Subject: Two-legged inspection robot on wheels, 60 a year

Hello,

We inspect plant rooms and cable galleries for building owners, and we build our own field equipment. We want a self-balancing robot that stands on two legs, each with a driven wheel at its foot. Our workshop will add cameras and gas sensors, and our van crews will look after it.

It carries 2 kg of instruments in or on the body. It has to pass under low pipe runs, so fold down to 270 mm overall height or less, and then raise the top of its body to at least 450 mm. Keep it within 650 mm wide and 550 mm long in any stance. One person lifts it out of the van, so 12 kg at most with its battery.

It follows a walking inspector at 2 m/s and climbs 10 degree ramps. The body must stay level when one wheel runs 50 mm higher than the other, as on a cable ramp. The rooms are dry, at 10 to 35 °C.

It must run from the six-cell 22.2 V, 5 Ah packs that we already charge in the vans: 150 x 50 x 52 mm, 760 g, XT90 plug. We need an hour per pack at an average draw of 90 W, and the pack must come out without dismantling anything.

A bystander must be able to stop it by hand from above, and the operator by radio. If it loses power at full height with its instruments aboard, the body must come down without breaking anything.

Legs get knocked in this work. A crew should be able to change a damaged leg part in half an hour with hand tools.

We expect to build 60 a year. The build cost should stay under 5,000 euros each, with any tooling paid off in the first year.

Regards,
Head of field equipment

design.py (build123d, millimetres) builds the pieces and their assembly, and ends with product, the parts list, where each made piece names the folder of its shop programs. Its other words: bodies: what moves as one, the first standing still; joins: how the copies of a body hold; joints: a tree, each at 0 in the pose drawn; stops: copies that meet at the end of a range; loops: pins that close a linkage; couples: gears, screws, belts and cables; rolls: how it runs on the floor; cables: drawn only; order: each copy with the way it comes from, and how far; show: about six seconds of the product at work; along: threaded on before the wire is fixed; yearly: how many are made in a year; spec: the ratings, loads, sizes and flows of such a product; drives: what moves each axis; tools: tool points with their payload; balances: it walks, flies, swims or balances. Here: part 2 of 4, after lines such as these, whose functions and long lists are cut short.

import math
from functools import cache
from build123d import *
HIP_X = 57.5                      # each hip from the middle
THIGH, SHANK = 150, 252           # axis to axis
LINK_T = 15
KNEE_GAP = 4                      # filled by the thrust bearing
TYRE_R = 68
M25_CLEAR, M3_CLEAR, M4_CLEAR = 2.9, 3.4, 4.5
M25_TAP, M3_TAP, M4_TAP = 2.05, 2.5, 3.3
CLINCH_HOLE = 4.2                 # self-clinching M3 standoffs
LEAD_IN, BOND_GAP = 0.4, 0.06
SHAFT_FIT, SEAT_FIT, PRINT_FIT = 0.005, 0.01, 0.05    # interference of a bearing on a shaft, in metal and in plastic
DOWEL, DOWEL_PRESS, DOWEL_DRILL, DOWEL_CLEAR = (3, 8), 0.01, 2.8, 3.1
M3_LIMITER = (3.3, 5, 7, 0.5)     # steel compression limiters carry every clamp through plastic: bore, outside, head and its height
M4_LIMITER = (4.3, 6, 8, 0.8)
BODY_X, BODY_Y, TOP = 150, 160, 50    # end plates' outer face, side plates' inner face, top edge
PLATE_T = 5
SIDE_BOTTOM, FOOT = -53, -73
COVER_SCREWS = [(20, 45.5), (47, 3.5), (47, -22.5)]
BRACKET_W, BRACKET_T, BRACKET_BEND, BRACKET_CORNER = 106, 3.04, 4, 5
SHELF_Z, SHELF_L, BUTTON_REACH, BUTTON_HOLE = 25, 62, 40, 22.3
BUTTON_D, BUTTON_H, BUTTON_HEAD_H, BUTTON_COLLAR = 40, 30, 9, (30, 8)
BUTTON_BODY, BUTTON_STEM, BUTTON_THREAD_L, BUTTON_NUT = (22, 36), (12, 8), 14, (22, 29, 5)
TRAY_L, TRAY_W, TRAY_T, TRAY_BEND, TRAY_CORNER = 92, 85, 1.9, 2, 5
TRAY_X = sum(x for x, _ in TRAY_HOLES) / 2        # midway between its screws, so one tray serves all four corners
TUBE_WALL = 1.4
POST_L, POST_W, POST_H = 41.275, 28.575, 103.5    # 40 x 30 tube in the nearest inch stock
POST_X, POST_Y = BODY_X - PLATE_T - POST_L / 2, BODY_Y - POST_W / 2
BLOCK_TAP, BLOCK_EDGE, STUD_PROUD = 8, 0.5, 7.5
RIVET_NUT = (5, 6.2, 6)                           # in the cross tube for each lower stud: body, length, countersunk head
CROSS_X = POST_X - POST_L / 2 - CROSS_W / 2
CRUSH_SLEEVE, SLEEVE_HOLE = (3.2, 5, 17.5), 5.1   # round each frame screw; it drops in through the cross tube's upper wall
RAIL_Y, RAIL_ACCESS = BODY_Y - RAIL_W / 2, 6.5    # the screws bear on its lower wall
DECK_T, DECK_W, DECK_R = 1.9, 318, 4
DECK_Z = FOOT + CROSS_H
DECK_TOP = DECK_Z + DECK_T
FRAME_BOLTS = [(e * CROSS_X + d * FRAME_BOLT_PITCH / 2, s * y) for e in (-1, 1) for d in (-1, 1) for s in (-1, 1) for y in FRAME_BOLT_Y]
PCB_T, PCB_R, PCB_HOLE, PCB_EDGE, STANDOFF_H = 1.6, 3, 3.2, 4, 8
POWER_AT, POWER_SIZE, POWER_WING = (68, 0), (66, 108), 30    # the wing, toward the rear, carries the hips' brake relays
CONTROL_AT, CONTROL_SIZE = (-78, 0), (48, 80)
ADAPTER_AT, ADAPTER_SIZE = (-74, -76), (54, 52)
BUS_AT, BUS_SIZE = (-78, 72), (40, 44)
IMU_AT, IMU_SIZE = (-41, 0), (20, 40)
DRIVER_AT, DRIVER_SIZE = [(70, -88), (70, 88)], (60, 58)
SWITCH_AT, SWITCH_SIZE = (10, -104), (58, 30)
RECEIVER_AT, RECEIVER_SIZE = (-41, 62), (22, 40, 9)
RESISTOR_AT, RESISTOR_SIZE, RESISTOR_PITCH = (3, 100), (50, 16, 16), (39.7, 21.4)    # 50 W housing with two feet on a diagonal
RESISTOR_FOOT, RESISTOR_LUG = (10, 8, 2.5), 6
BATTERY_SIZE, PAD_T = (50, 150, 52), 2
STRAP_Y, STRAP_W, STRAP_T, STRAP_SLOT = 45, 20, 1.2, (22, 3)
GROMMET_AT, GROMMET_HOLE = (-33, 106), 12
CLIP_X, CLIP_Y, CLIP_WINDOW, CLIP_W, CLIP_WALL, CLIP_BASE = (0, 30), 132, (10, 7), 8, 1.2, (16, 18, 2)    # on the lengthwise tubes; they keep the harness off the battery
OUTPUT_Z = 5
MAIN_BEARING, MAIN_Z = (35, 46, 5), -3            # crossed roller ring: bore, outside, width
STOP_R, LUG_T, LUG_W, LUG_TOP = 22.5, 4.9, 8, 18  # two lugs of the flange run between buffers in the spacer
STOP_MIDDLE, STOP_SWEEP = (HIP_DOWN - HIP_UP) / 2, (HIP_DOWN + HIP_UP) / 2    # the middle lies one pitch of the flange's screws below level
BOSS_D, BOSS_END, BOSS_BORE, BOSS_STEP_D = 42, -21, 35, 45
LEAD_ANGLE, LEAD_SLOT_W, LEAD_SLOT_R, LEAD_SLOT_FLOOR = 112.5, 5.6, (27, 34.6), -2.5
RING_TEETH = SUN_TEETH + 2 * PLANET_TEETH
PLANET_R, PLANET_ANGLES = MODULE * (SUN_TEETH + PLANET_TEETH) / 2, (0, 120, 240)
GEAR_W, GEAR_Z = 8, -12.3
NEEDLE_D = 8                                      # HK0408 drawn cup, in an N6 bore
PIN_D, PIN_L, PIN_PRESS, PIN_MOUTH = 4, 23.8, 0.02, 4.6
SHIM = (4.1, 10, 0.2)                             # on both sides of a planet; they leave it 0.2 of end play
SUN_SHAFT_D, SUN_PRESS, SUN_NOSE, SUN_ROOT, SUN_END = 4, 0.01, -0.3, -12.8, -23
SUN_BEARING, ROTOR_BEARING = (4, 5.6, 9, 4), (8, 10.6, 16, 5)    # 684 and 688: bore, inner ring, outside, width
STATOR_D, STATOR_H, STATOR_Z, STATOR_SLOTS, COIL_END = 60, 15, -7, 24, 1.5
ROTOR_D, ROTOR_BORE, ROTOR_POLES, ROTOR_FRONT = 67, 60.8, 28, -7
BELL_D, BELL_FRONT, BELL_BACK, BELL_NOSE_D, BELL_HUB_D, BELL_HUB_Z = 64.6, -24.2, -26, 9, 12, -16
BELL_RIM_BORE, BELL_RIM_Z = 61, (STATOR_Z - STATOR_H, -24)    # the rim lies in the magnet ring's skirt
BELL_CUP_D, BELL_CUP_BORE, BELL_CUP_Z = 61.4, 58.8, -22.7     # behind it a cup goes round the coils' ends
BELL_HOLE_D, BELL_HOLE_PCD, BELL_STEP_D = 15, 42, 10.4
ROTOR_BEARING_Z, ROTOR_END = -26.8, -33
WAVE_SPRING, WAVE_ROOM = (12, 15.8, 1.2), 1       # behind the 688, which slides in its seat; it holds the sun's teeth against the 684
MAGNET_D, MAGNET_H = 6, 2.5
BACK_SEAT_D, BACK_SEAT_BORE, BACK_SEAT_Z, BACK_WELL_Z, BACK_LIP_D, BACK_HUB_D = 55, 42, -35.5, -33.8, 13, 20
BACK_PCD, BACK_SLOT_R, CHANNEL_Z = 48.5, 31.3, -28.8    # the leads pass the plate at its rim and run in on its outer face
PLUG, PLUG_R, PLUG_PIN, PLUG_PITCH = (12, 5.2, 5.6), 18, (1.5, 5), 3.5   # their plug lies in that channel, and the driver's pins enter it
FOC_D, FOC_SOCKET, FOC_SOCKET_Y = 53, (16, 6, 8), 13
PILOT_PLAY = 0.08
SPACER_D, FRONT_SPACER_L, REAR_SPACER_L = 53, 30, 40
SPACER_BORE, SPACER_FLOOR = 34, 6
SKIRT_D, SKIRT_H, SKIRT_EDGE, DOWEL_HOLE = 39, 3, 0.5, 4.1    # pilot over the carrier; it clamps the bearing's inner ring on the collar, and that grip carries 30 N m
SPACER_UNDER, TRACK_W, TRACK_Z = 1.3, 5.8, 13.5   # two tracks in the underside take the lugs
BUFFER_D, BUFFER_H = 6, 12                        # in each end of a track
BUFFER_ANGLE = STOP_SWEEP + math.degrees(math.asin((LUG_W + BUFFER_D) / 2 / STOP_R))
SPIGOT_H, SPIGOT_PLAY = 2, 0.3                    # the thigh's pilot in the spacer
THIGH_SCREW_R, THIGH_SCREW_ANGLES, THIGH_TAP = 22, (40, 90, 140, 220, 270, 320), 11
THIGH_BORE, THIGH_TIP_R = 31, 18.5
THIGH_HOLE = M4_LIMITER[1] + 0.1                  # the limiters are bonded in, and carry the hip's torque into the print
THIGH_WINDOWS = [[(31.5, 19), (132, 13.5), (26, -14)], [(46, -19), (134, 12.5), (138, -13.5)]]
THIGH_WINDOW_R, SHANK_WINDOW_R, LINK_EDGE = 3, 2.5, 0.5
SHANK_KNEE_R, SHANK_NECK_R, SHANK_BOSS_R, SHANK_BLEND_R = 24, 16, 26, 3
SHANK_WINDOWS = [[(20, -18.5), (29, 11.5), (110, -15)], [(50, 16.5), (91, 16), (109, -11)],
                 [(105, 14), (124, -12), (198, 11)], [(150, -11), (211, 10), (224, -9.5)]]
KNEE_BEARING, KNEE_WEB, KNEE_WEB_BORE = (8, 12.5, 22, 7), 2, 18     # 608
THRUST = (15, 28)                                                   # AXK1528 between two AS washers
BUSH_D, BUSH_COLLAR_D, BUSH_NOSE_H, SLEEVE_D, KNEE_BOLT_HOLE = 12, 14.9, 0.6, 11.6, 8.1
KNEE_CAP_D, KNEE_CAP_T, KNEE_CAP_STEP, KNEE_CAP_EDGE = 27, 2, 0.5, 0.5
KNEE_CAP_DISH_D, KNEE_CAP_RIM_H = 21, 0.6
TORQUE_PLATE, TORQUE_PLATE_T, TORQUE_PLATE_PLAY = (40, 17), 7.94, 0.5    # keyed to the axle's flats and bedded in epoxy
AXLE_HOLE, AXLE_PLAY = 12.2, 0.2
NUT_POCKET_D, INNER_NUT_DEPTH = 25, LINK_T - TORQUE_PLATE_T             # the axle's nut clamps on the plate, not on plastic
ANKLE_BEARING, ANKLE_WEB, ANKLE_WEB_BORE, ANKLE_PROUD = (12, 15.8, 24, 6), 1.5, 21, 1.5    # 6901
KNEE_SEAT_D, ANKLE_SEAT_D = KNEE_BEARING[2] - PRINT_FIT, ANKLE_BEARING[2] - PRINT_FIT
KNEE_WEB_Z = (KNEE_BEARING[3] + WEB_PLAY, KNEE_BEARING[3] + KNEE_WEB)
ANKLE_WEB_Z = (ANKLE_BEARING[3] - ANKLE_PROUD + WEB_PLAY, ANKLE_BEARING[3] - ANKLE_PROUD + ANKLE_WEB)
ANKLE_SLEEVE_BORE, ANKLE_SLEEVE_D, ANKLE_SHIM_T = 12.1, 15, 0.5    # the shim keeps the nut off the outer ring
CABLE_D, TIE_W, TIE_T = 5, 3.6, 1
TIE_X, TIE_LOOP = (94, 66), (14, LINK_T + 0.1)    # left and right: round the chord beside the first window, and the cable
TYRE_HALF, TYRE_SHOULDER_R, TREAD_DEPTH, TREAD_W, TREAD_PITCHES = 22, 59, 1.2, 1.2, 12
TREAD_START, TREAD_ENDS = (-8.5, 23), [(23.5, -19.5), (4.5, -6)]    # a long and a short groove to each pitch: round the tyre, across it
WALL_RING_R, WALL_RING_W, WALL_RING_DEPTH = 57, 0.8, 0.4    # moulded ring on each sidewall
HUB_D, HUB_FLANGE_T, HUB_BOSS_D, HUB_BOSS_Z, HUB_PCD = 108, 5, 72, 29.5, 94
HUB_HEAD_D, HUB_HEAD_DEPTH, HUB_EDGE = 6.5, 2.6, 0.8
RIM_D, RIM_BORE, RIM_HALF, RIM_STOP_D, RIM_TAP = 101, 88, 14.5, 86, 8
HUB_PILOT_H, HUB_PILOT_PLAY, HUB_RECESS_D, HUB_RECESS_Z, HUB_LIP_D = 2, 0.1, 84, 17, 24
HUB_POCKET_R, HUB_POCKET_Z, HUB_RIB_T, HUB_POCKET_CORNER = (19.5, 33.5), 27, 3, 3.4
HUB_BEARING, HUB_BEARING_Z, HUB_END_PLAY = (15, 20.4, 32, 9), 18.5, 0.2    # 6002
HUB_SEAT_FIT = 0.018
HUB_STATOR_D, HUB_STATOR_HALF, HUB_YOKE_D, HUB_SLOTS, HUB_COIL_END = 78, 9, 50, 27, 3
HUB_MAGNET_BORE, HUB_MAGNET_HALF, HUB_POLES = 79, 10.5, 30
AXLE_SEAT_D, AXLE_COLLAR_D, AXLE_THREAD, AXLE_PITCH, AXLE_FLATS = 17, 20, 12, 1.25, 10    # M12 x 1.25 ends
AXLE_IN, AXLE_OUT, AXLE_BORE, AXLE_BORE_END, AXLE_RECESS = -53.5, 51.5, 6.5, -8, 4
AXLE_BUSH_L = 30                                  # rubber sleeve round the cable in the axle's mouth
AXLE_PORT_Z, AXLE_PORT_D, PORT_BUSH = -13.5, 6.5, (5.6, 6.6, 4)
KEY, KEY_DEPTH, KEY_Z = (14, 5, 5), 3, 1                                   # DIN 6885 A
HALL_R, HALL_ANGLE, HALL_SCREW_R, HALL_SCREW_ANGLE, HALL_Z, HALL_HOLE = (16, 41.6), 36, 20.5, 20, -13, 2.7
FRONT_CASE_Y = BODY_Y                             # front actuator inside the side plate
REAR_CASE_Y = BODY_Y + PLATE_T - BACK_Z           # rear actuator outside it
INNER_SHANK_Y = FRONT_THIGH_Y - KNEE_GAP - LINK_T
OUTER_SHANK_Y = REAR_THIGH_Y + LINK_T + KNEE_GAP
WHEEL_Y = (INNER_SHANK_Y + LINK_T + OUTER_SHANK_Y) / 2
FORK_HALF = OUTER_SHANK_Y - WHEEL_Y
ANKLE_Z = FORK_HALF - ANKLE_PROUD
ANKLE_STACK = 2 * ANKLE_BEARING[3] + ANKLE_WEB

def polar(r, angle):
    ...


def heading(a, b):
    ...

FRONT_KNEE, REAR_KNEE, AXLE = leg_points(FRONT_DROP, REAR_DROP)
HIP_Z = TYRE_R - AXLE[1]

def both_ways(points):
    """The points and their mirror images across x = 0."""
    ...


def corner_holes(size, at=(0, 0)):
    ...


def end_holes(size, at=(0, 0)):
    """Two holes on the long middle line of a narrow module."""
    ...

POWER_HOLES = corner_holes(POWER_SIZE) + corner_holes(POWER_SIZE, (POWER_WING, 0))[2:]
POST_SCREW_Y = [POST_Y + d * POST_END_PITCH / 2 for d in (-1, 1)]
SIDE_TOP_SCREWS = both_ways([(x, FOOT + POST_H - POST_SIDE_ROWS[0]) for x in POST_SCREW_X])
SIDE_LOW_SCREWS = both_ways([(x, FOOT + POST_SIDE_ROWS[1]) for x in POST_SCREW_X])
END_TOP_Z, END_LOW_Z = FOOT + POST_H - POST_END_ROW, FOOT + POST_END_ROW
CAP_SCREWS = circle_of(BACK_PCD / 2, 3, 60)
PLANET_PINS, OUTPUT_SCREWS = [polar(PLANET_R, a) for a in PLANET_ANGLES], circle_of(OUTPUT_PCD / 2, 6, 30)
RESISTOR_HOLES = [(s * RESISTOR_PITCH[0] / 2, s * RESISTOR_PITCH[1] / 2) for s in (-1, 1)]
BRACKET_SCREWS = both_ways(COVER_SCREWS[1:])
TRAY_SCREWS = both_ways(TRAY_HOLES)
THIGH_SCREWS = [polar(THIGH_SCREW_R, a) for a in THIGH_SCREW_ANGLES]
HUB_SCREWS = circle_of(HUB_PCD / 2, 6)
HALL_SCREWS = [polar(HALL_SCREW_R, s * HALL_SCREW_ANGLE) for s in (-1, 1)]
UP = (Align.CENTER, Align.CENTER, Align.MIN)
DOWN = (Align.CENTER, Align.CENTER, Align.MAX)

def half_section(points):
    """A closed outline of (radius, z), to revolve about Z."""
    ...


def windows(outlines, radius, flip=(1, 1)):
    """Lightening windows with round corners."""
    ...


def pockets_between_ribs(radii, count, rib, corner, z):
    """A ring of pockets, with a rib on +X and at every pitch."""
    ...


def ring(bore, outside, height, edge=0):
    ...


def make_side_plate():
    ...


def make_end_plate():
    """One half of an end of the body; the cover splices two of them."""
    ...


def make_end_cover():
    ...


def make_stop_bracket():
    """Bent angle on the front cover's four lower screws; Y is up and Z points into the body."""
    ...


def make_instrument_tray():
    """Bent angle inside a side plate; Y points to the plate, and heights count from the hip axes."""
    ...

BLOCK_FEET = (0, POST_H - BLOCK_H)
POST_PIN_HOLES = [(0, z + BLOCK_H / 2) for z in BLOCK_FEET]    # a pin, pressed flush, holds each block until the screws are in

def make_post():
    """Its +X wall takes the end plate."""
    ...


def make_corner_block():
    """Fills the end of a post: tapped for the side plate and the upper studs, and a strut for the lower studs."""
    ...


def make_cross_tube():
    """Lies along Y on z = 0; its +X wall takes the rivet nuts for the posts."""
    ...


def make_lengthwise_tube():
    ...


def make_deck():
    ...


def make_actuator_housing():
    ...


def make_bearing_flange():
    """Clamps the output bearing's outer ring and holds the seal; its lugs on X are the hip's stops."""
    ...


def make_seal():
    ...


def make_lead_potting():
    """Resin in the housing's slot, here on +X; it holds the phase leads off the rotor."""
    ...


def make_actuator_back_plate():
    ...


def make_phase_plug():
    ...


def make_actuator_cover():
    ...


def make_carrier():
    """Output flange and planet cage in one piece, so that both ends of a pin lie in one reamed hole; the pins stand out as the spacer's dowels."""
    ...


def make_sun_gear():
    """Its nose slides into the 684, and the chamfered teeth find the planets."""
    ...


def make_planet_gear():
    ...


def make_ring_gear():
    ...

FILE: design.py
def bell_section():
    bore, journal, pocket = SUN_SHAFT_D / 2, (ROTOR_BEARING[0] + SHAFT_FIT) / 2, MAGNET_D / 2 + 0.05
    front, back = BELL_RIM_Z
    return [(bore + LEAD_IN, SUN_ROOT), (BELL_NOSE_D / 2, SUN_ROOT), (BELL_NOSE_D / 2, BELL_HUB_Z), (BELL_HUB_D / 2, BELL_HUB_Z),
            (BELL_HUB_D / 2, BELL_FRONT), (BELL_CUP_BORE / 2, BELL_FRONT), (BELL_CUP_BORE / 2, BELL_CUP_Z), (BELL_RIM_BORE / 2, BELL_CUP_Z),
            (BELL_RIM_BORE / 2, front), (BELL_D / 2 - LEAD_IN, front), (BELL_D / 2, front - LEAD_IN), (BELL_D / 2, back),
            (BELL_CUP_D / 2, back), (BELL_CUP_D / 2, BELL_BACK),
            (BELL_STEP_D / 2, BELL_BACK), (BELL_STEP_D / 2, ROTOR_BEARING_Z), (journal, ROTOR_BEARING_Z), (journal, ROTOR_END + LEAD_IN),
            (journal - LEAD_IN, ROTOR_END), (pocket, ROTOR_END), (pocket, ROTOR_END + MAGNET_H), (bore, ROTOR_END + MAGNET_H),
            (bore, SUN_ROOT - LEAD_IN)]


def make_rotor_bell():
    with BuildPart() as bell:
        revolve(half_section(bell_section()), Axis.Z)
        with PolarLocations(BELL_HOLE_PCD / 2, 6):
            Hole(BELL_HOLE_D / 2)
    return bell.part


def laminations(bore, outside, yoke, slots, tooth):
    """Yoke and T-shaped teeth of an outrunner's stator."""
    with BuildSketch() as stack:
        Circle(outside / 2)
        Circle(outside / 2 - 1, mode=Mode.SUBTRACT)
        with PolarLocations(outside / 2, slots, start_angle=180 / slots):
            Rectangle(4, 1.8, mode=Mode.SUBTRACT)
        with PolarLocations((yoke + outside) / 4 - 0.5, slots):
            Rectangle((outside - yoke) / 2, tooth)
        Circle(yoke / 2)
        Circle(bore / 2, mode=Mode.SUBTRACT)
    return stack.sketch


def winding(yoke, outside, slots, tooth, height, end):
    """A coil round every tooth, joined at the yoke; the stack stands on z = 0."""
    with BuildPart() as coils:
        with BuildSketch(Plane.XY.offset(-end)):
            Circle(outside / 2 - 1.2)
            Circle(yoke / 2 + 0.1, mode=Mode.SUBTRACT)
            with PolarLocations(outside / 2, slots, start_angle=180 / slots):
                Rectangle(outside - yoke - 3, 0.8, mode=Mode.SUBTRACT)
        extrude(amount=height + 2 * end)
        with PolarLocations((yoke + outside) / 4, slots):
            Box(outside - yoke, tooth, height, align=UP, mode=Mode.SUBTRACT)
    return coils.part


def magnet_ring(outside, back, bore, poles, z0, z1, skirt=0):
    """Steel ring lined with magnets from z0 to z1; the steel runs on by skirt below z0."""
    with BuildPart() as rotor:
        with BuildSketch(Plane.XY.offset(z0)):
            Circle(back / 2)
            Circle(bore / 2, mode=Mode.SUBTRACT)
            with PolarLocations(bore / 2, poles):
                Rectangle(2 * (back - bore), 1, mode=Mode.SUBTRACT)
        extrude(amount=z1 - z0)
        with BuildSketch(Plane.XY.offset(z0 - skirt)):
            Circle(outside / 2)
            Circle(back / 2, mode=Mode.SUBTRACT)
        extrude(amount=z1 - z0 + skirt)
    return rotor.part


STATOR_YOKE_D, STATOR_TOOTH = 46, 2.8


def make_hip_stator():
    with BuildPart() as stator:
        extrude(laminations(BOSS_D + BOND_GAP, STATOR_D, STATOR_YOKE_D, STATOR_SLOTS, STATOR_TOOTH), STATOR_H)
    return stator.part


def make_hip_winding():
    return winding(STATOR_YOKE_D, STATOR_D, STATOR_SLOTS, STATOR_TOOTH, STATOR_H, COIL_END)


def make_hip_magnet_ring():
    return magnet_ring(ROTOR_D, BELL_D + BOND_GAP, ROTOR_BORE, ROTOR_POLES, BELL_RIM_Z[0], ROTOR_FRONT, BELL_RIM_Z[0] - BELL_RIM_Z[1])


def make_hip_driver():
    """Round field-oriented driver: encoder chip and phase pins toward the rotor; power stage and XT30 (2+2) socket on the back."""
    with BuildPart() as board:
        Cylinder(FOC_D / 2, PCB_T, align=DOWN)
        with Locations(*CAP_SCREWS):
            Hole(M25_CLEAR / 2)
        Box(5, 4.4, 1.2, align=UP)
        with PolarLocations(PLUG_R, 1, LEAD_ANGLE):
            Box(*PLUG[:2], CHANNEL_Z - PLUG[2] - BACK_SEAT_Z, align=UP)
            with GridLocations(PLUG_PITCH, 0, 3, 1):
                Cylinder(PLUG_PIN[0] / 2, PLUG_PIN[1], align=UP)
        with Locations((0, 0, -PCB_T)):
            Box(7, 7, 1.4, align=DOWN)
            with Locations((0, -11)), GridLocations(7, 7, 3, 2):
                Box(5, 6, 1, align=DOWN)
            with GridLocations(28, 0, 2, 1):
                Cylinder(3.2, 4.5, align=DOWN)
            with Locations((0, FOC_SOCKET_Y)):
                Box(*FOC_SOCKET, align=DOWN)
    return board.part


# ================================================================ legs
def spacer_section(length):
    r, pilot, skirt, bore = SPACER_D / 2, (MAIN_BEARING[0] + PILOT_PLAY) / 2, SKIRT_D / 2, SPACER_BORE / 2
    return [(0, 0), (pilot, 0), (pilot, LEAD_IN - SKIRT_H), (pilot + LEAD_IN, -SKIRT_H), (skirt - SKIRT_EDGE, -SKIRT_H), (skirt, SKIRT_EDGE - SKIRT_H),
            (skirt, SPACER_UNDER), (r - LEAD_IN, SPACER_UNDER), (r, SPACER_UNDER + LEAD_IN), (r, length - LEAD_IN), (r - LEAD_IN, length),
            (bore + LEAD_IN, length), (bore, length - LEAD_IN), (bore, SPACER_FLOOR), (0, SPACER_FLOOR)]


def stop_tracks():
    with BuildSketch(Plane.XY.offset(TRACK_Z)) as tracks:
        for turn in (0, 180):
            SlotArc(Edge.make_three_point_arc(*[polar(STOP_R, turn + way * BUFFER_ANGLE) for way in (-1, 0, 1)]), TRACK_W)
    return tracks.sketch


def spacer(length):
    """Cup between carrier and thigh; z = 0 faces the carrier."""
    with BuildPart() as cup:
        revolve(half_section(spacer_section(length)), Axis.Z)
        extrude(stop_tracks(), TRACK_Z, dir=(0, 0, -1), mode=Mode.SUBTRACT)
        with Locations(*PLANET_PINS):
            Hole(DOWEL_HOLE / 2)
        with Locations(*OUTPUT_SCREWS):
            Hole(M4_CLEAR / 2)
        with Locations((0, 0, length)), Locations(*THIGH_SCREWS):
            CounterBoreHole(M4_TAP / 2, 4 / 2, THIGH_TAP, THIGH_TAP + 2.5)
    return cup.part


def make_front_spacer():
    return spacer(FRONT_SPACER_L)


def make_rear_spacer():
    return spacer(REAR_SPACER_L)


def link_outline(length, root, tip):
    """Two round ends on X and their tangents."""
    lean = math.degrees(math.acos((root - tip) / length))
    a, b = polar(root, lean), polar(tip, lean)
    with BuildSketch() as outline:
        with BuildLine():
            ThreePointArc(a, (-root, 0), (a[0], -a[1]))
            ThreePointArc((length + b[0], b[1]), (length + tip, 0), (length + b[0], -b[1]))
            for side in (-1, 1):
                Line((a[0], side * a[1]), (length + b[0], side * b[1]))
        make_face()
    return outline.sketch


def make_rear_thigh():
    with BuildPart() as thigh:
        with BuildSketch():
            add(link_outline(THIGH, SPACER_D / 2, THIGH_TIP_R))
            add(windows(THIGH_WINDOWS, THIGH_WINDOW_R), mode=Mode.SUBTRACT)
        extrude(amount=LINK_T)
        chamfer(thigh.faces().filter_by(Plane.XY).edges(), LINK_EDGE)
        Cylinder((SPACER_BORE - SPIGOT_PLAY) / 2, SPIGOT_H, align=DOWN)
        Hole(THIGH_BORE / 2)
        with Locations(*THIGH_SCREWS):
            Hole(THIGH_HOLE / 2)
        with Locations((THIGH, 0)):
            Hole(BUSH_D / 2)
    return thigh.part


def make_front_thigh():
    with BuildPart() as thigh:
        add(mirror(make_rear_thigh(), Plane.XZ, mode=Mode.PRIVATE))
    return thigh.part


def shank_blank():
    """Truss from the knee (origin) to the axle; z = 0 faces the thigh and the wheel."""
    seat, (low, high) = KNEE_SEAT_D / 2, KNEE_WEB_Z
    with BuildPart() as shank:
        with BuildSketch() as outline:
            add(link_outline(SHANK, SHANK_KNEE_R, SHANK_NECK_R))
            with Locations((SHANK, 0)):
                Circle(SHANK_BOSS_R)
            fillet(outline.vertices().filter_by_position(Axis.X, SHANK - SHANK_BOSS_R, SHANK - SHANK_NECK_R / 2), SHANK_BLEND_R)
            add(windows(SHANK_WINDOWS, SHANK_WINDOW_R), mode=Mode.SUBTRACT)
        extrude(amount=LINK_T)
        chamfer(shank.faces().filter_by(Plane.XY).edges(), LINK_EDGE)
        revolve(half_section([(0, 0), (seat + LEAD_IN, 0), (seat, LEAD_IN), (seat, low), (KNEE_WEB_BORE / 2, low),
                              (KNEE_WEB_BORE / 2, high), (seat, high), (seat, LINK_T - LEAD_IN),
                              (seat + LEAD_IN, LINK_T), (0, LINK_T)]), Axis.Z, mode=Mode.SUBTRACT)
    return shank.part


def make_inner_shank():
    """Holds the hub motor's axle against turning, by the torque plate in its pocket."""
    with BuildPart() as shank:
        add(shank_blank())
        with Locations((SHANK, 0, LINK_T)):
            Hole(NUT_POCKET_D / 2, depth=INNER_NUT_DEPTH)
        with BuildSketch(), Locations((SHANK, 0)):
            SlotOverall(*(v + TORQUE_PLATE_PLAY for v in TORQUE_PLATE))
        extrude(amount=TORQUE_PLATE_T, mode=Mode.SUBTRACT)
    return shank.part


def make_outer_shank():
    """Turns on the axle on two ball bearings."""
    with BuildPart() as shank:
        add(shank_blank())
        with Locations((SHANK, 0, LINK_T)):
            CounterBoreHole(ANKLE_WEB_BORE / 2, NUT_POCKET_D / 2, LINK_T + ANKLE_PROUD - ANKLE_STACK)
            Hole(ANKLE_SEAT_D / 2, depth=LINK_T - ANKLE_WEB_Z[1])
        with Locations((SHANK, 0)):
            Cylinder(ANKLE_SEAT_D / 2, ANKLE_WEB_Z[0], align=UP, mode=Mode.SUBTRACT)
    return shank.part


def bush_section():
    bore, end = KNEE_BOLT_HOLE / 2, -KNEE_GAP - LINK_T
    return [(bore, 0), (SLEEVE_D / 2, 0), (SLEEVE_D / 2, -BUSH_NOSE_H), (BUSH_COLLAR_D / 2, -BUSH_NOSE_H), (BUSH_COLLAR_D / 2, -KNEE_GAP),
            (BUSH_D / 2 + 0.03, -KNEE_GAP), (BUSH_D / 2 + 0.03, end + LEAD_IN), (BUSH_D / 2 - LEAD_IN, end), (bore, end)]


def make_knee_bush():
    """Carries the bolt's clamp through the thigh to the bearings' inner rings; z = 0 at the first ring."""
    with BuildPart() as bush:
        revolve(half_section(bush_section()), Axis.Z)
    return bush.part


def make_knee_sleeve():
    return ring(KNEE_BOLT_HOLE, SLEEVE_D, KNEE_WEB)


def knee_cap_section():
    bore, r, top = KNEE_BOLT_HOLE / 2, KNEE_CAP_D / 2, KNEE_CAP_STEP + KNEE_CAP_T
    dish, rim = KNEE_CAP_DISH_D / 2, top + KNEE_CAP_RIM_H
    return [(bore, 0), (SLEEVE_D / 2, 0), (SLEEVE_D / 2, KNEE_CAP_STEP), (r, KNEE_CAP_STEP), (r, rim - KNEE_CAP_EDGE),
            (r - KNEE_CAP_EDGE, rim), (dish + KNEE_CAP_RIM_H, rim), (dish, top), (bore, top)]


def make_knee_cap():
    with BuildPart() as cap:
        revolve(half_section(knee_cap_section()), Axis.Z)
    return cap.part


def make_ankle_sleeve():
    return ring(ANKLE_SLEEVE_BORE, ANKLE_SLEEVE_D, ANKLE_WEB)


def axle_opening():
    with BuildSketch() as opening:
        Circle(AXLE_HOLE / 2)
        Rectangle(2 * AXLE_HOLE, AXLE_FLATS + AXLE_PLAY, mode=Mode.INTERSECT)
    return opening.sketch


def make_torque_plate():
    with BuildPart() as plate:
        with BuildSketch():
            SlotOverall(*TORQUE_PLATE)
            add(axle_opening(), mode=Mode.SUBTRACT)
        extrude(amount=TORQUE_PLATE_T)
    return plate.part


# ================================================================ hub motor
def axle_section():
    end, journal, seat, collar = AXLE_THREAD / 2, (HUB_BEARING[0] + SHAFT_FIT) / 2, AXLE_SEAT_D / 2, AXLE_COLLAR_D / 2
    inner_stop = HUB_END_PLAY - HUB_BEARING_Z
    return [(0, AXLE_OUT - AXLE_RECESS), (AXLE_BORE / 2, AXLE_OUT - AXLE_RECESS), (AXLE_BORE / 2, AXLE_OUT),
            (end - 1, AXLE_OUT), (end, AXLE_OUT - 1), (end, ANKLE_Z), (journal - LEAD_IN, ANKLE_Z),
            (journal, ANKLE_Z - LEAD_IN), (journal, HUB_BEARING_Z), (collar, HUB_BEARING_Z), (collar, HUB_STATOR_HALF),
            (seat, HUB_STATOR_HALF), (seat, inner_stop + LEAD_IN), (seat - LEAD_IN, inner_stop), (journal, inner_stop),
            (journal, LEAD_IN - FORK_HALF), (journal - LEAD_IN, -FORK_HALF), (end, -FORK_HALF), (end, AXLE_IN + 1), (end - 1, AXLE_IN),
            (AXLE_BORE / 2, AXLE_IN), (AXLE_BORE / 2, AXLE_BORE_END), (0, AXLE_BORE_END)]


def make_hub_axle():
    with BuildPart() as axle:
        revolve(half_section(axle_section()), Axis.Z)
        with Locations((0, 0, -FORK_HALF)), GridLocations(0, AXLE_FLATS + AXLE_THREAD, 1, 2):
            Box(AXLE_THREAD, AXLE_THREAD, -AXLE_IN - FORK_HALF, align=DOWN, mode=Mode.SUBTRACT)
        # keyway, and the port where the cable leaves the bore, both toward +Y
        with BuildSketch(Plane.ZX.offset(AXLE_SEAT_D / 2 - KEY_DEPTH)), Locations((KEY_Z, 0)):
            SlotOverall(KEY[0], KEY[1])
        with BuildSketch(Plane.ZX), Locations((AXLE_PORT_Z, 0)):
            Circle(AXLE_PORT_D / 2)
        extrude(amount=AXLE_COLLAR_D / 2, mode=Mode.SUBTRACT)
    return axle.part


def make_axle_key():
    with BuildPart() as key:
        with BuildSketch(Plane.ZX.offset(AXLE_SEAT_D / 2 - KEY_DEPTH)), Locations((KEY_Z, 0)):
            SlotOverall(KEY[0], KEY[1] + PIN_PRESS)
        extrude(amount=KEY[2])
    return key.part


RIM_STOP_Z = (HUB_MAGNET_HALF, RIM_HALF - HUB_PILOT_H - 0.3)


def rim_section():
    r, bore = RIM_D / 2, RIM_BORE / 2
    return [(bore + LEAD_IN, -RIM_HALF), (r - LEAD_IN, -RIM_HALF), (r, LEAD_IN - RIM_HALF), (r, RIM_HALF - LEAD_IN),
            (r - LEAD_IN, RIM_HALF), (bore + LEAD_IN, RIM_HALF), (bore, RIM_HALF - LEAD_IN), (bore, RIM_STOP_Z[1]),
            (RIM_STOP_D / 2, RIM_STOP_Z[1]), (RIM_STOP_D / 2, RIM_STOP_Z[0]), (bore, RIM_STOP_Z[0]), (bore, LEAD_IN - RIM_HALF)]


def make_hub_rim():
    with BuildPart() as rim:
        revolve(half_section(rim_section()), Axis.Z)
        with Locations(Plane.XY.offset(RIM_HALF), Plane.XY.offset(-RIM_HALF).reverse()), Locations(*HUB_SCREWS):
            CounterBoreHole(M3_TAP / 2, 3 / 2, RIM_TAP)
    return rim.part


HUB_FACE_Z, HUB_PILOT_D = RIM_HALF + HUB_FLANGE_T, RIM_BORE - HUB_PILOT_PLAY


def hub_cover_section():
    seat, seat_end, foot = (HUB_BEARING[2] - HUB_SEAT_FIT) / 2, HUB_BEARING_Z + HUB_BEARING[3], RIM_HALF - HUB_PILOT_H
    return [(HUB_LIP_D / 2, HUB_BOSS_Z), (HUB_BOSS_D / 2 - HUB_EDGE, HUB_BOSS_Z), (HUB_BOSS_D / 2, HUB_BOSS_Z - HUB_EDGE),
            (HUB_BOSS_D / 2, HUB_FACE_Z), (HUB_D / 2 - HUB_EDGE, HUB_FACE_Z), (HUB_D / 2, HUB_FACE_Z - HUB_EDGE), (HUB_D / 2, RIM_HALF),
            (HUB_PILOT_D / 2, RIM_HALF), (HUB_PILOT_D / 2, foot + LEAD_IN), (HUB_PILOT_D / 2 - LEAD_IN, foot), (HUB_RECESS_D / 2, foot),
            (HUB_RECESS_D / 2, HUB_RECESS_Z), (seat + LEAD_IN, HUB_RECESS_Z), (seat, HUB_RECESS_Z + LEAD_IN), (seat, seat_end),
            (HUB_LIP_D / 2, seat_end)]


def make_hub_cover():
    with BuildPart() as cover:
        revolve(half_section(hub_cover_section()), Axis.Z)
        extrude(pockets_between_ribs(HUB_POCKET_R, 6, HUB_RIB_T, HUB_POCKET_CORNER, HUB_POCKET_Z), HUB_RECESS_Z - HUB_POCKET_Z, mode=Mode.SUBTRACT)
        with Locations((0, 0, HUB_FACE_Z)), Locations(*HUB_SCREWS):
            CounterBoreHole(M3_CLEAR / 2, HUB_HEAD_D / 2, HUB_HEAD_DEPTH)
    return cover.part


HUB_TOOTH = 3.4


def make_hub_stator():
    """Laminations on a keyed spider, with two posts for the Hall board toward +Y."""
    with BuildPart() as stator:
        extrude(laminations(HUB_YOKE_D - 8, HUB_STATOR_D, HUB_YOKE_D, HUB_SLOTS, HUB_TOOTH), HUB_STATOR_HALF, both=True)
        Cylinder(HUB_YOKE_D / 2 - 2, 4)
        Cylinder(14, 2 * HUB_STATOR_HALF)
        with Locations(Rot(0, 0, 90)), Locations(*[(x, y, HALL_Z) for x, y in HALL_SCREWS]):
            Cylinder(3, -HALL_Z, align=UP)
            Cylinder(2.5 / 2, 7, align=UP, mode=Mode.SUBTRACT)
        Hole((AXLE_SEAT_D - 0.02) / 2)
        Box(KEY[1] + 0.06, AXLE_SEAT_D / 2 - KEY_DEPTH + KEY[2] + 0.3, 2 * HUB_STATOR_HALF, align=(Align.CENTER, Align.MIN, Align.CENTER), mode=Mode.SUBTRACT)
    return stator.part


def make_hub_winding():
    return winding(HUB_YOKE_D, HUB_STATOR_D, HUB_SLOTS, HUB_TOOTH, 2 * HUB_STATOR_HALF, HUB_COIL_END)


def make_hub_magnet_ring():
    return magnet_ring(RIM_BORE - BOND_GAP, RIM_BORE - 4, HUB_MAGNET_BORE, HUB_POLES, -HUB_MAGNET_HALF, HUB_MAGNET_HALF)


def make_hall_board():
    with BuildPart() as board:
        with BuildSketch():
            Circle(HALL_R[1])
            Circle(HALL_R[0], mode=Mode.SUBTRACT)
            Polygon((0, 0), polar(2 * HALL_R[1], -HALL_ANGLE), polar(2 * HALL_R[1], HALL_ANGLE), align=None, mode=Mode.INTERSECT)
        extrude(amount=PCB_T)
        with Locations(*HALL_SCREWS):
            Hole(HALL_HOLE / 2)
    return board.part


def make_tyre():
    """Solid tyre; curved grooves from both shoulders cross on the crown, and every second one runs on to the far shoulder."""
    bead, shoulder = HUB_D / 2, TYRE_SHOULDER_R
    crown = (TYRE_HALF ** 2 + (TYRE_R - shoulder) ** 2) / (2 * (TYRE_R - shoulder))
    with BuildPart() as grooves:
        for i, end in enumerate(TREAD_ENDS):
            with BuildSketch(Plane.YZ.rotated((0, 0, i * 180 / TREAD_PITCHES)).offset(bead - 2)):
                SlotArc(Edge.make_three_point_arc(TREAD_START, (0, 0), end), TREAD_W)
            extrude(amount=TYRE_R - bead + 3)
        Torus(TYRE_R - crown, crown - TREAD_DEPTH, rotation=(0, 0, 180), mode=Mode.SUBTRACT)
    with BuildPart() as tyre:
        with BuildSketch(Plane.XZ):
            with BuildLine():
                Polyline((shoulder, TYRE_HALF), (bead + 1.5, TYRE_HALF), (bead, HUB_FACE_Z + 0.5), (bead, RIM_HALF), (RIM_D / 2, RIM_HALF),
                         (RIM_D / 2, -RIM_HALF), (bead, -RIM_HALF), (bead, -HUB_FACE_Z - 0.5), (bead + 1.5, -TYRE_HALF), (shoulder, -TYRE_HALF))
                ThreePointArc((shoulder, -TYRE_HALF), (TYRE_R, 0), (shoulder, TYRE_HALF))
            make_face()
            with Locations((WALL_RING_R, 0)), GridLocations(0, 2 * TYRE_HALF, 1, 2):
                Rectangle(WALL_RING_W, 2 * WALL_RING_DEPTH, mode=Mode.SUBTRACT)
        revolve(axis=Axis.Z)
        for groove in grooves.solids():
            for hand in (groove, groove.mirror(Plane.XY)):
                with PolarLocations(0, TREAD_PITCHES, start_angle=90 / TREAD_PITCHES):
                    add(hand, mode=Mode.SUBTRACT)
    return tyre.part


# ================================================================ boards and supply
def bare_board(size):
    with BuildPart() as board:
        with BuildSketch():
            RectangleRounded(*size, PCB_R)
        extrude(amount=PCB_T)
        with Locations(*corner_holes(size)):
            Hole(PCB_HOLE / 2)
    return board.part


def make_power_board():
    with BuildPart() as board:
        with BuildSketch(), Locations((POWER_WING / 2, 0)):
            RectangleRounded(POWER_SIZE[0] + POWER_WING, POWER_SIZE[1], PCB_R)
        extrude(amount=PCB_T)
        with Locations(*POWER_HOLES):
            Hole(PCB_HOLE / 2)
        with Locations(POWER_IN), GridLocations(0, POWER_IN_PITCH, 1, 2):
            Hole(POWER_IN_HOLE / 2)
    return board.part


def make_controller_board():
    return bare_board(CONTROL_SIZE)


def make_adapter_board():
    return bare_board(ADAPTER_SIZE)


# sockets and plugs on the made boards, from the middle of each
POWER_IN, POWER_IN_PITCH, POWER_IN_HOLE = (-6, 0), 14, 3.5    # the lead from the main switch is soldered in
POWER_LOGIC, POWER_BRAKE, POWER_STANDBY, POWER_STOP = (-25, -12), (-5, 47), (6, -48), (46, -48)
POWER_OUT = [(25, -35), *[(25 + POWER_WING, y) for y in (-21, -7, 7, 21)], (25, 35)]    # left wheel, left rear, left front, right front, right rear, right wheel

CONTROL_SUPPLY, CONTROL_IMU, CONTROL_RADIO, CONTROL_BUS = (0, -33), (18.5, -10), (18.5, 14), (0, 33)
ADAPTER_CAN = [(x, y) for x in (-14, 14) for y in (-13, 0, 13)]
ADAPTER_IN = (0, 20)
# and on the bought ones
DRIVER_POWER, DRIVER_MOTOR, DRIVER_CAN, SOCKET_H = (20, 0), (-22, 0), (4, 22), 9
BUS_LOGIC, BUS_CAN, IMU_SOCKET = (0, -16), (0, 16), (0, -7)


def make_wheel_driver():
    """25 A brushless driver: finned sink over the bridge, bus capacitors, supply, motor and CAN sockets."""
    with BuildPart() as driver:
        add(bare_board(DRIVER_SIZE))
        with Locations((0, 0, PCB_T)):
            with Locations((-3, -3)):
                Box(24, 34, 3, align=UP)
                with GridLocations(4.4, 0, 6, 1):
                    Box(1.6, 34, 14, align=UP)
            with Locations((17, 0)), GridLocations(0, 28, 1, 2):
                Cylinder(5, 16, align=UP)
            for at, size in ((DRIVER_POWER, (6, 11)), (DRIVER_MOTOR, (8, 26)), (DRIVER_CAN, (10, 6))):
                with Locations(at):
                    Box(*size, SOCKET_H, align=UP)
    return driver.part


def make_bus_module():
    with BuildPart() as module:
        add(bare_board(BUS_SIZE))
        with Locations((0, 0, PCB_T)):
            with Locations(BUS_LOGIC, BUS_CAN):
                Box(17, 6, SOCKET_H, align=UP)
            with GridLocations(14, 0, 2, 1):
                Box(5, 4, 1.6, align=UP)
    return module.part


def narrow_module(size):
    with BuildPart() as module:
        with BuildSketch():
            RectangleRounded(*size, PCB_R)
        extrude(amount=PCB_T)
        with Locations(*end_holes(size)):
            Hole(PCB_HOLE / 2)
    return module.part


def make_imu_module():
    with BuildPart() as module:
        add(narrow_module(IMU_SIZE))
        with Locations((0, 4, PCB_T)):
            Box(12, 12, 3, align=UP)
        with Locations((*IMU_SOCKET, PCB_T)):
            Box(12, 6, SOCKET_H, align=UP)
    return module.part


SWITCH_BODY, SWITCH_SOCKET, SWITCH_SOCKET_X = (42, 26, 14), (10, 21, 4), 16
SWITCH_AUX, SWITCH_AUX_AT = (12, 3, 6), (15, 14.5, 7)


def make_main_switch():
    """Latching anti-spark switch with its start button between two XT90 sockets; the side socket has the standby output and the enable loop."""
    with BuildPart() as switch:
        add(narrow_module(SWITCH_SIZE))
        Box(*SWITCH_BODY, align=UP)
        with Locations(SWITCH_AUX_AT):
            Box(*SWITCH_AUX)
        with Locations((0, 0, SWITCH_BODY[2])):
            Cylinder(6, 7, align=UP)
            with GridLocations(2 * SWITCH_SOCKET_X, 0, 2, 1):
                Box(*SWITCH_SOCKET, align=UP)
    return switch.part


def make_stop_button_head():
    with BuildPart() as head:
        Cylinder(BUTTON_D / 2, BUTTON_HEAD_H, align=DOWN)
        fillet(head.edges().sort_by(Axis.Z)[-1], BUTTON_HEAD_H / 2)
        Cylinder(BUTTON_STEM[0] / 2, BUTTON_HEAD_H + BUTTON_STEM[1], align=DOWN)
    return head.part


def make_stop_button():
    """Body and contact block for a 22 mm hole; z = 0 bears on the panel."""
    with BuildPart() as button:
        Cylinder(BUTTON_BODY[0] / 2, BUTTON_H - BUTTON_HEAD_H, align=UP)
        with Locations((0, 0, BUTTON_H - BUTTON_HEAD_H)):
            Hole(BUTTON_STEM[0] / 2, depth=BUTTON_STEM[1])
        Cylinder(BUTTON_COLLAR[0] / 2, BUTTON_COLLAR[1], align=UP)
        Cylinder(BUTTON_BODY[0] / 2, BUTTON_THREAD_L, align=DOWN)
        Cylinder(BUTTON_BODY[0] / 2 - 1, BUTTON_BODY[1], align=DOWN)
    return button.part


def make_brake_resistor():
    with BuildPart() as resistor:
        Box(*RESISTOR_SIZE, align=UP)
        chamfer(resistor.edges().filter_by(Axis.X).group_by(Axis.Z)[-1], 3)
        with Locations(*RESISTOR_HOLES):
            Box(*RESISTOR_FOOT, align=UP)
            Hole(PCB_HOLE / 2)
        with Locations((0, 0, RESISTOR_SIZE[2] / 2)):
            Cylinder(1.5, RESISTOR_SIZE[0] + 2 * RESISTOR_LUG, rotation=(0, 90, 0))
    return resistor.part


def make_receiver():
    with BuildPart() as receiver:
        Box(*RECEIVER_SIZE, align=UP)
        fillet(receiver.edges().filter_by(Axis.Z), 2)
    return receiver.part


def make_battery():
    with BuildPart() as battery:
        Box(*BATTERY_SIZE, align=UP)
        fillet(battery.edges().filter_by(Axis.Y), 3)
    return battery.part


def make_battery_pad():
    with BuildPart() as pad:
        Box(BATTERY_SIZE[0] - 4, BATTERY_SIZE[1], PAD_T, align=UP)
    return pad.part


def make_battery_strap():
    """Round the battery and through the deck; z = 0 under the deck."""
    height = DECK_T + PAD_T + BATTERY_SIZE[2]
    with BuildPart() as strap:
        with BuildSketch(Plane.XZ), Locations((0, height / 2)):
            RectangleRounded(BATTERY_SIZE[0] + 2 * STRAP_T, height + 2 * STRAP_T, 2 + STRAP_T)
            RectangleRounded(BATTERY_SIZE[0], height, 2, mode=Mode.SUBTRACT)
        extrude(amount=STRAP_W / 2, both=True)
    return strap.part


def make_grommet():
    bore, neck, lip = CABLE_D / 2, GROMMET_HOLE / 2, GROMMET_HOLE / 2 + 2
    with BuildPart() as grommet:
        revolve(half_section([(bore, -1.5), (lip, -1.5), (lip, 0), (neck, 0), (neck, DECK_T), (lip, DECK_T), (lip, DECK_T + 1.5), (bore, DECK_T + 1.5)]), Axis.Z)
    return grommet.part


def make_harness_clip():
    """Adhesive base with a latched bow; the leads run through it along X."""
    with BuildPart() as clip:
        Box(*CLIP_BASE, align=UP)
        with BuildSketch(Plane.YZ), Locations((0, CLIP_BASE[2] + CLIP_WINDOW[1] / 2)):
            RectangleRounded(CLIP_WINDOW[0] + 2 * CLIP_WALL, CLIP_WINDOW[1] + 2 * CLIP_WALL, 2 * CLIP_WALL)
            RectangleRounded(*CLIP_WINDOW, CLIP_WALL, mode=Mode.SUBTRACT)
        extrude(amount=CLIP_W / 2, both=True)
    return clip.part


def make_cable_tie(loop):
    """A closed tie about the X axis, with its head toward -Y."""
    with BuildPart() as tie:
        with BuildSketch(Plane.YZ):
            RectangleRounded(loop[0] + 2 * TIE_T, loop[1] + 2 * TIE_T, 2 * TIE_T)
            Rectangle(*loop, mode=Mode.SUBTRACT)
        extrude(amount=TIE_W / 2, both=True)
        with Locations((0, -loop[0] / 2 - TIE_T - 1.5, 3 - loop[1] / 2)):
            Box(6, 4, 6)
    return tie.part


def tie_middle(x):
    """The middle of a tie that bears on the first window's long side."""
    (x0, y0), _, (x1, y1) = SHANK_WINDOWS[0]
    return y0 + (y1 - y0) * (x + TIE_W / 2 - x0) / (x1 - x0) - TIE_LOOP[0] / 2


# ================================================================ standard parts
HEADS = {"ISO4762": {2.5: (4.5, 2.5, 2), 3: (5.5, 3, 2.5), 4: (7, 4, 3), 8: (13, 8, 6)}, "ISO7380": {2.5: (4.7, 1.4, 1.5), 3: (5.7, 1.65, 2)}, "ISO7045": {3: (5.6, 2.4, 0)}}


@cache
def make_screw(standard, d, length):
    across, high, key = HEADS[standard][d]
    r, tip = across / 2, 0.12 * d
    crown = {"ISO4762": [(r, 0.9 * high), (r - 0.1 * high, high)], "ISO7380": [(r, 0.15 * high), (0.8 * r, 0.65 * high), (0.45 * r, high)],
             "ISO7045": [(r, 0.45 * high), (0.6 * r, high)]}[standard]
    with BuildPart() as screw:
        revolve(half_section([(0, -length), (d / 2 - tip, -length), (d / 2, tip - length), (d / 2, 0), (r, 0), *crown, (0, high)]), Axis.Z)
        with BuildSketch(Plane.XY.offset(high)):
            if key:
                RegularPolygon(key / 2, 6, major_radius=False)
            else:
                Rectangle(d, 0.25 * d)
                Rectangle(0.25 * d, d)
        extrude(amount=-0.55 * high, mode=Mode.SUBTRACT)
    return screw.part


@cache
def make_nut(d, flats, height, collar=0):
    """Hexagon nut; collar is the height of a lock nut's nylon collar."""
    r, corner = flats / 2, flats / math.sqrt(3) + 0.01
    edge = (corner - r) * 0.7
    top = [(0.94 * r, height), (0.8 * r, height + collar), (d / 2, height + collar)] if collar else [(d / 2, height)]
    with BuildPart() as nut:
        revolve(half_section([(d / 2, 0), (r - 0.01, 0), (corner, edge), (corner, height - edge), (r - 0.01, height), *top]), Axis.Z)
        with BuildSketch():
            RegularPolygon(r, 6, major_radius=False)
        extrude(amount=height + collar, mode=Mode.INTERSECT)
    return nut.part


def make_rod(d, length):
    with BuildPart() as rod:
        Cylinder(d / 2, length, align=DOWN)
    return rod.part


def make_set_screw(d, length):
    with BuildPart() as screw:
        Cylinder(d / 2, length, align=DOWN)
        chamfer(screw.edges().sort_by(Axis.Z)[0], 0.12 * d)
        with BuildSketch():
            RegularPolygon(d / 4, 6, major_radius=False)
        extrude(amount=-0.7 * d, mode=Mode.SUBTRACT)
    return screw.part


def make_rivet_nut():
    """Set flush from outside; its bulge behind the wall isn't drawn"""
    body, length, head = RIVET_NUT[0] / 2, RIVET_NUT[1], RIVET_NUT[2] / 2
    with BuildPart() as nut:
        revolve(half_section([(3 / 2, 0), (head, 0), (body, body - head), (body, -length), (3 / 2, -length)]), Axis.Z)
    return nut.part


def make_limiter(size, length):
    """Headed sleeve as long as the plastic is thick; z = 0 under its head."""
    bore, outside, head, height = size
    with BuildPart() as limiter:
        Cylinder(head / 2, height, align=UP)
        Cylinder(outside / 2, length, align=DOWN)
        chamfer(limiter.edges().sort_by(Axis.Z)[0], 0.2)
        Hole(bore / 2)
    return limiter.part


def make_inner_ring(size):
    return ring(size[0], size[1], size[3], 0.15)


def make_outer_ring(size):
    return ring(size[1] + 0.1, size[2], size[3], 0.15)


def make_pin(d, length):
    with BuildPart() as pin:
        Cylinder(d / 2, length, align=UP)
        chamfer(pin.edges().filter_by(GeomType.CIRCLE), 0.2)
    return pin.part


# ================================================================ where everything goes
SIDES = (-1, 1)
SIDE_NAME = {-1: "left", 1: "right"}
HIPS = [(s, e) for s in SIDES for e in (-1, 1)]    # side; front (-1) or rear (1)
FLIP = Rot(180, 0, 0)


def on_leg(side, at, y, angle=0, way=1):
    """A frame on a cross axis at (x, height): Z outward (or inward, way = -1), X at angle from +x toward up."""
    c, s = polar(1, angle)
    return Plane((at[0], side * y, HIP_Z + at[1]), (c, 0, s), (0, side * way, 0)).location


def on_end(end, x, y=0, z=0):
    """A frame on an end of the body: Z along x outward, Y up."""
    return Plane((end * x, y, HIP_Z + z), (0, end, 0), (end, 0, 0)).location


def on_body(x, y, z):
    return Pos(x, y, HIP_Z + z)


def up(z):
    return Pos(0, 0, z)


def spread(frames, points, z=0, turn=Location()):
    return [frame * Pos(x, y, z) * turn for frame in frames for x, y in points]


def knee_of(end):
    return FRONT_KNEE if end < 0 else REAR_KNEE


CASES = [on_leg(s, (e * HIP_X, 0), FRONT_CASE_Y if e < 0 else REAR_CASE_Y) for s, e in HIPS]
OUTPUTS = [on_leg(s, (e * HIP_X, 0), FRONT_CASE_Y if e < 0 else REAR_CASE_Y, heading((e * HIP_X, 0), knee_of(e))) for s, e in HIPS]
FLANGES = [on_leg(s, (e * HIP_X, 0), FRONT_CASE_Y if e < 0 else REAR_CASE_Y, 180 + STOP_MIDDLE if e < 0 else -STOP_MIDDLE) for s, e in HIPS]
LEADS = [frame * Rot(0, 0, LEAD_ANGLE) for frame in CASES]
SPACERS = [frame * up(OUTPUT_Z) for frame in OUTPUTS]
THIGHS = [frame * up(FRONT_SPACER_L if e < 0 else REAR_SPACER_L) for frame, (s, e) in zip(SPACERS, HIPS)]
SHANKS = [on_leg(s, knee_of(e), INNER_SHANK_Y + LINK_T if e < 0 else OUTER_SHANK_Y, heading(knee_of(e), AXLE), e) for s, e in HIPS]
PLANETS = [frame * Rot(0, 0, a) * Pos(PLANET_R, 0, GEAR_Z) for frame in OUTPUTS for a in PLANET_ANGLES]
HUBS = [on_leg(s, AXLE, WHEEL_Y, heading(FRONT_KNEE, AXLE)) for s in SIDES]
WHEELS = [on_leg(s, AXLE, WHEEL_Y, 48) for s in SIDES]
HUB_FACES = [frame * turn for frame in WHEELS for turn in (Location(), FLIP)]
HALL_BOARDS = [frame * Rot(0, 0, 90) * up(HALL_Z - PCB_T) for frame in HUBS]
SIDE_PLATES = [Plane((0, y, HIP_Z), (1, 0, 0), (0, -1, 0)).location for y in (-BODY_Y, BODY_Y + PLATE_T)]
POSTS = [on_body(e * POST_X, s * POST_Y, FOOT) * Rot(0, 0, 90 - 90 * e) for s, e in HIPS]
CROSS_TUBES = [on_body(e * CROSS_X, 0, FOOT) * Rot(0, 0, 90 - 90 * e) for e in SIDES]
END_SCREW_Y = [s * y for s in SIDES for y in POST_SCREW_Y]
STUD_PLACES = [(y, z) for z in (END_TOP_Z, END_LOW_Z) for y in END_SCREW_Y]
END_INSIDE = BODY_X - PLATE_T - M3_LIMITER[3]     # the heads of the end plates' inner limiters
BRACKET = on_end(-1, END_INSIDE) * Rot(0, 180, 0)
BUTTON_X = BUTTON_REACH - END_INSIDE
HUB_BEARINGS = [frame * up(HUB_BEARING_Z) for frame in HUB_FACES]
KNEE_BEARINGS = [frame * up(z) for frame in SHANKS for z in (0, KNEE_BEARING[3] + KNEE_WEB)]
ANKLE_BEARINGS = [frame * up(ANKLE_Z + z) for frame in HUBS for z in (0, ANKLE_BEARING[3] + ANKLE_WEB)]
M8_WASHER, M12_WASHER = (8.4, 16, 1.6), (13, 24, 2.5)
INNER_NUT_Z = INNER_NUT_DEPTH - FORK_HALF - LINK_T

if __name__ == "__main__":
    side_plate, end_plate, end_cover, post, block = make_side_plate(), make_end_plate(), make_end_cover(), make_post(), make_corner_block()
    cross_tube, rail, deck, tray = make_cross_tube(), make_lengthwise_tube(), make_deck(), make_instrument_tray()
    housing, back_plate, cover = make_actuator_housing(), make_actuator_back_plate(), make_actuator_cover()
    carrier, bell = make_carrier(), make_rotor_bell()
    sun, planet, ring_gear = make_sun_gear(), make_planet_gear(), make_ring_gear()
    hip_stator, hip_winding, hip_magnets, hip_driver = make_hip_stator(), make_hip_winding(), make_hip_magnet_ring(), make_hip_driver()
    front_spacer, rear_spacer, front_thigh, rear_thigh = make_front_spacer(), make_rear_spacer(), make_front_thigh(), make_rear_thigh()
    inner_shank, outer_shank, tie = make_inner_shank(), make_outer_shank(), make_cable_tie(TIE_LOOP)
    bush, knee_sleeve, knee_cap, ankle_sleeve = make_knee_bush(), make_knee_sleeve(), make_knee_cap(), make_ankle_sleeve()
    axle, key, torque_plate, rim, hub_cover, tyre = make_hub_axle(), make_axle_key(), make_torque_plate(), make_hub_rim(), make_hub_cover(), make_tyre()
    hub_stator, hub_winding, hub_magnets, hall_board = make_hub_stator(), make_hub_winding(), make_hub_magnet_ring(), make_hall_board()
    wheel_driver, strap, grommet, clip = make_wheel_driver(), make_battery_strap(), make_grommet(), make_harness_clip()
    main_size = (MAIN_BEARING[0], 39.6, MAIN_BEARING[1], MAIN_BEARING[2])
    main_inner, main_outer, flange, seal = make_inner_ring(main_size), make_outer_ring(main_size), make_bearing_flange(), make_seal()
    potting, plug, wave_spring, shim = make_lead_potting(), make_phase_plug(), ring(*WAVE_SPRING), ring(*SHIM)
    dowel, buffer = make_pin(*DOWEL), make_pin(BUFFER_D, BUFFER_H)
    plate_limiter, thigh_limiter = make_limiter(M3_LIMITER, PLATE_T), make_limiter(M4_LIMITER, LINK_T)
    sun_inner, sun_outer = make_inner_ring(SUN_BEARING), make_outer_ring(SUN_BEARING)
    rotor_inner, rotor_outer = make_inner_ring(ROTOR_BEARING), make_outer_ring(ROTOR_BEARING)
    knee_inner, knee_outer = make_inner_ring(KNEE_BEARING), make_outer_ring(KNEE_BEARING)
    hub_inner, hub_outer = make_inner_ring(HUB_BEARING), make_outer_ring(HUB_BEARING)
    ankle_inner, ankle_outer = make_inner_ring(ANKLE_BEARING), make_outer_ring(ANKLE_BEARING)
    thrust_cage, thrust_race = ring(*THRUST, KNEE_GAP - 1), ring(THRUST[0] + 0.1, THRUST[1], 1)
    needle, pin, magnet = ring(PIN_D + 0.03, NEEDLE_D, GEAR_W), make_pin(PIN_D, PIN_L), make_pin(MAGNET_D, MAGNET_H)
    m3_nut, m8_nut, m12_nut, thin_nut = make_nut(3, 5.5, 2.4, 1.6), make_nut(8, 13, 6.8, 2.4), make_nut(12, 18, 10.8), make_nut(12, 18, 6)
    knee_washer, axle_washer, ankle_shim = ring(*M8_WASHER), ring(*M12_WASHER), ring(ANKLE_SLEEVE_BORE, ANKLE_SLEEVE_D, ANKLE_SHIM_T)
    upper_stud, lower_stud, rivet_nut, standoff = make_set_screw(3, 20), make_rod(3, 60), make_rivet_nut(), ring(3, CLINCH_HOLE, STANDOFF_H)
    cable_bush, port_bush, crush_sleeve = ring(CABLE_D, AXLE_BORE + 0.1, AXLE_BUSH_L), ring(*PORT_BUSH), ring(*CRUSH_SLEEVE)
    post_face, limiter_head = POST_X - POST_L / 2, M3_LIMITER[3]

    assembly = Compound(children=[
        on_body(0, 0, DECK_Z) * deck,  # Deck
        *[place * cross_tube for place in CROSS_TUBES],  # Cross tube
        *[on_body(x, y, FOOT + TUBE_WALL) * crush_sleeve for x, y in FRAME_BOLTS],  # Crush sleeve
        *[on_body(0, s * RAIL_Y, DECK_TOP) * Rot(0, 0, 90 - 90 * s) * rail for s in SIDES],  # Lengthwise tube
        *[on_body(x, y, DECK_TOP + TUBE_WALL) * make_screw("ISO4762", 3, 30) for x, y in FRAME_BOLTS],  # Frame screw
        *[on_body(x, y, FOOT) * FLIP * m3_nut for x, y in FRAME_BOLTS],  # Frame lock nut
        *[on_end(e, post_face, y, END_LOW_Z) * rivet_nut for e in SIDES for y in END_SCREW_Y],  # Rivet nut
        *[place * post for place in POSTS],  # Post
        *[place * up(z) * block for place in POSTS for z in BLOCK_FEET],  # Corner block
        *[place * Pos(-POST_L / 2, y, z) * Rot(0, 90, 0) * dowel for place in POSTS for y, z in POST_PIN_HOLES],  # Block pin
        *[place * side_plate for place in SIDE_PLATES],  # Side plate
        *[on_leg(s, at, BODY_Y + PLATE_T) * make_screw("ISO4762", 3, 12) for s in SIDES for at in SIDE_TOP_SCREWS],  # Side screw, thread lock
        *[on_leg(s, at, BODY_Y + PLATE_T) * make_screw("ISO7380", 3, 12) for s in SIDES for at in SIDE_LOW_SCREWS],  # Low side screw, thread lock
        *[on_end(e, BODY_X - PLATE_T) * turn * end_plate for e in SIDES for turn in (Location(), up(PLATE_T) * Rot(0, 180, 0))],  # End plate
        *[on_end(e, BODY_X, y, z) * plate_limiter for e in SIDES for y, z in STUD_PLACES],  # Stud limiter
        *[on_end(e, BODY_X + STUD_PROUD, y, END_TOP_Z) * upper_stud for e in SIDES for y in END_SCREW_Y],  # Upper stud, nylon patch
        *[on_end(e, BODY_X + STUD_PROUD, y, END_LOW_Z) * lower_stud for e in SIDES for y in END_SCREW_Y],  # Lower stud, thread lock
        *[on_end(e, BODY_X + limiter_head, y, z) * m3_nut for e in SIDES for y, z in STUD_PLACES],  # Post lock nut
        *[on_end(e, BODY_X) * end_cover for e in SIDES],  # End cover
        *[on_end(e, BODY_X + PLATE_T, y, z) * plate_limiter for e in SIDES for y, z in both_ways(COVER_SCREWS)],  # Cover limiter
        *[on_end(e, BODY_X - PLATE_T, y, z) * FLIP * plate_limiter for e in SIDES for y, z in both_ways(COVER_SCREWS)],  # Splice limiter
        *[on_end(e, BODY_X + PLATE_T + limiter_head, y, z) * make_screw("ISO4762", 3, 20) for e in SIDES for y, z in both_ways(COVER_SCREWS)],  # Cover screw
        *[on_end(e, END_INSIDE - BRACKET_T * (e < 0 and at in BRACKET_SCREWS), *at) * FLIP * m3_nut for e in SIDES for at in both_ways(COVER_SCREWS)],  # Cover lock nut
        BRACKET * make_stop_bracket(),  # Stop bracket
        on_body(BUTTON_X, 0, SHELF_Z) * make_stop_button(),  # Stop button
        on_body(BUTTON_X, 0, SHELF_Z + BUTTON_H) * make_stop_button_head(),  # Stop button head
        on_body(BUTTON_X, 0, SHELF_Z - BRACKET_T) * FLIP * ring(*BUTTON_NUT),  # Stop button nut
        *[on_body(e * TRAY_X, s * BODY_Y, 0) * Rot(0, 0, 90 - 90 * s) * tray for s, e in HIPS],  # Instrument tray
        *[on_leg(s, at, BODY_Y + PLATE_T) * make_screw("ISO4762", 3, 12) for s in SIDES for at in TRAY_SCREWS],  # Tray screw
        *[on_leg(s, at, BODY_Y - TRAY_T) * FLIP * m3_nut for s in SIDES for at in TRAY_SCREWS],  # Tray lock nut

        *[place * housing for place in CASES],  # Actuator housing
        *[place * up(GEAR_Z) * Rot(0, 0, 180 / RING_TEETH) * ring_gear for place in OUTPUTS],  # Ring gear
        *[place * up(STATOR_Z - STATOR_H) * hip_stator for place in CASES],  # Hip stator
        *[place * up(STATOR_Z - STATOR_H) * hip_winding for place in CASES],  # Hip winding
        *[place * carrier for place in OUTPUTS],  # Carrier
        *[place * up(MAIN_Z) * main_inner for place in CASES],  # Output bearing inner ring
        *[place * up(MAIN_Z) * main_outer for place in CASES],  # Output bearing outer ring
        *[place * flange for place in FLANGES],  # Bearing flange
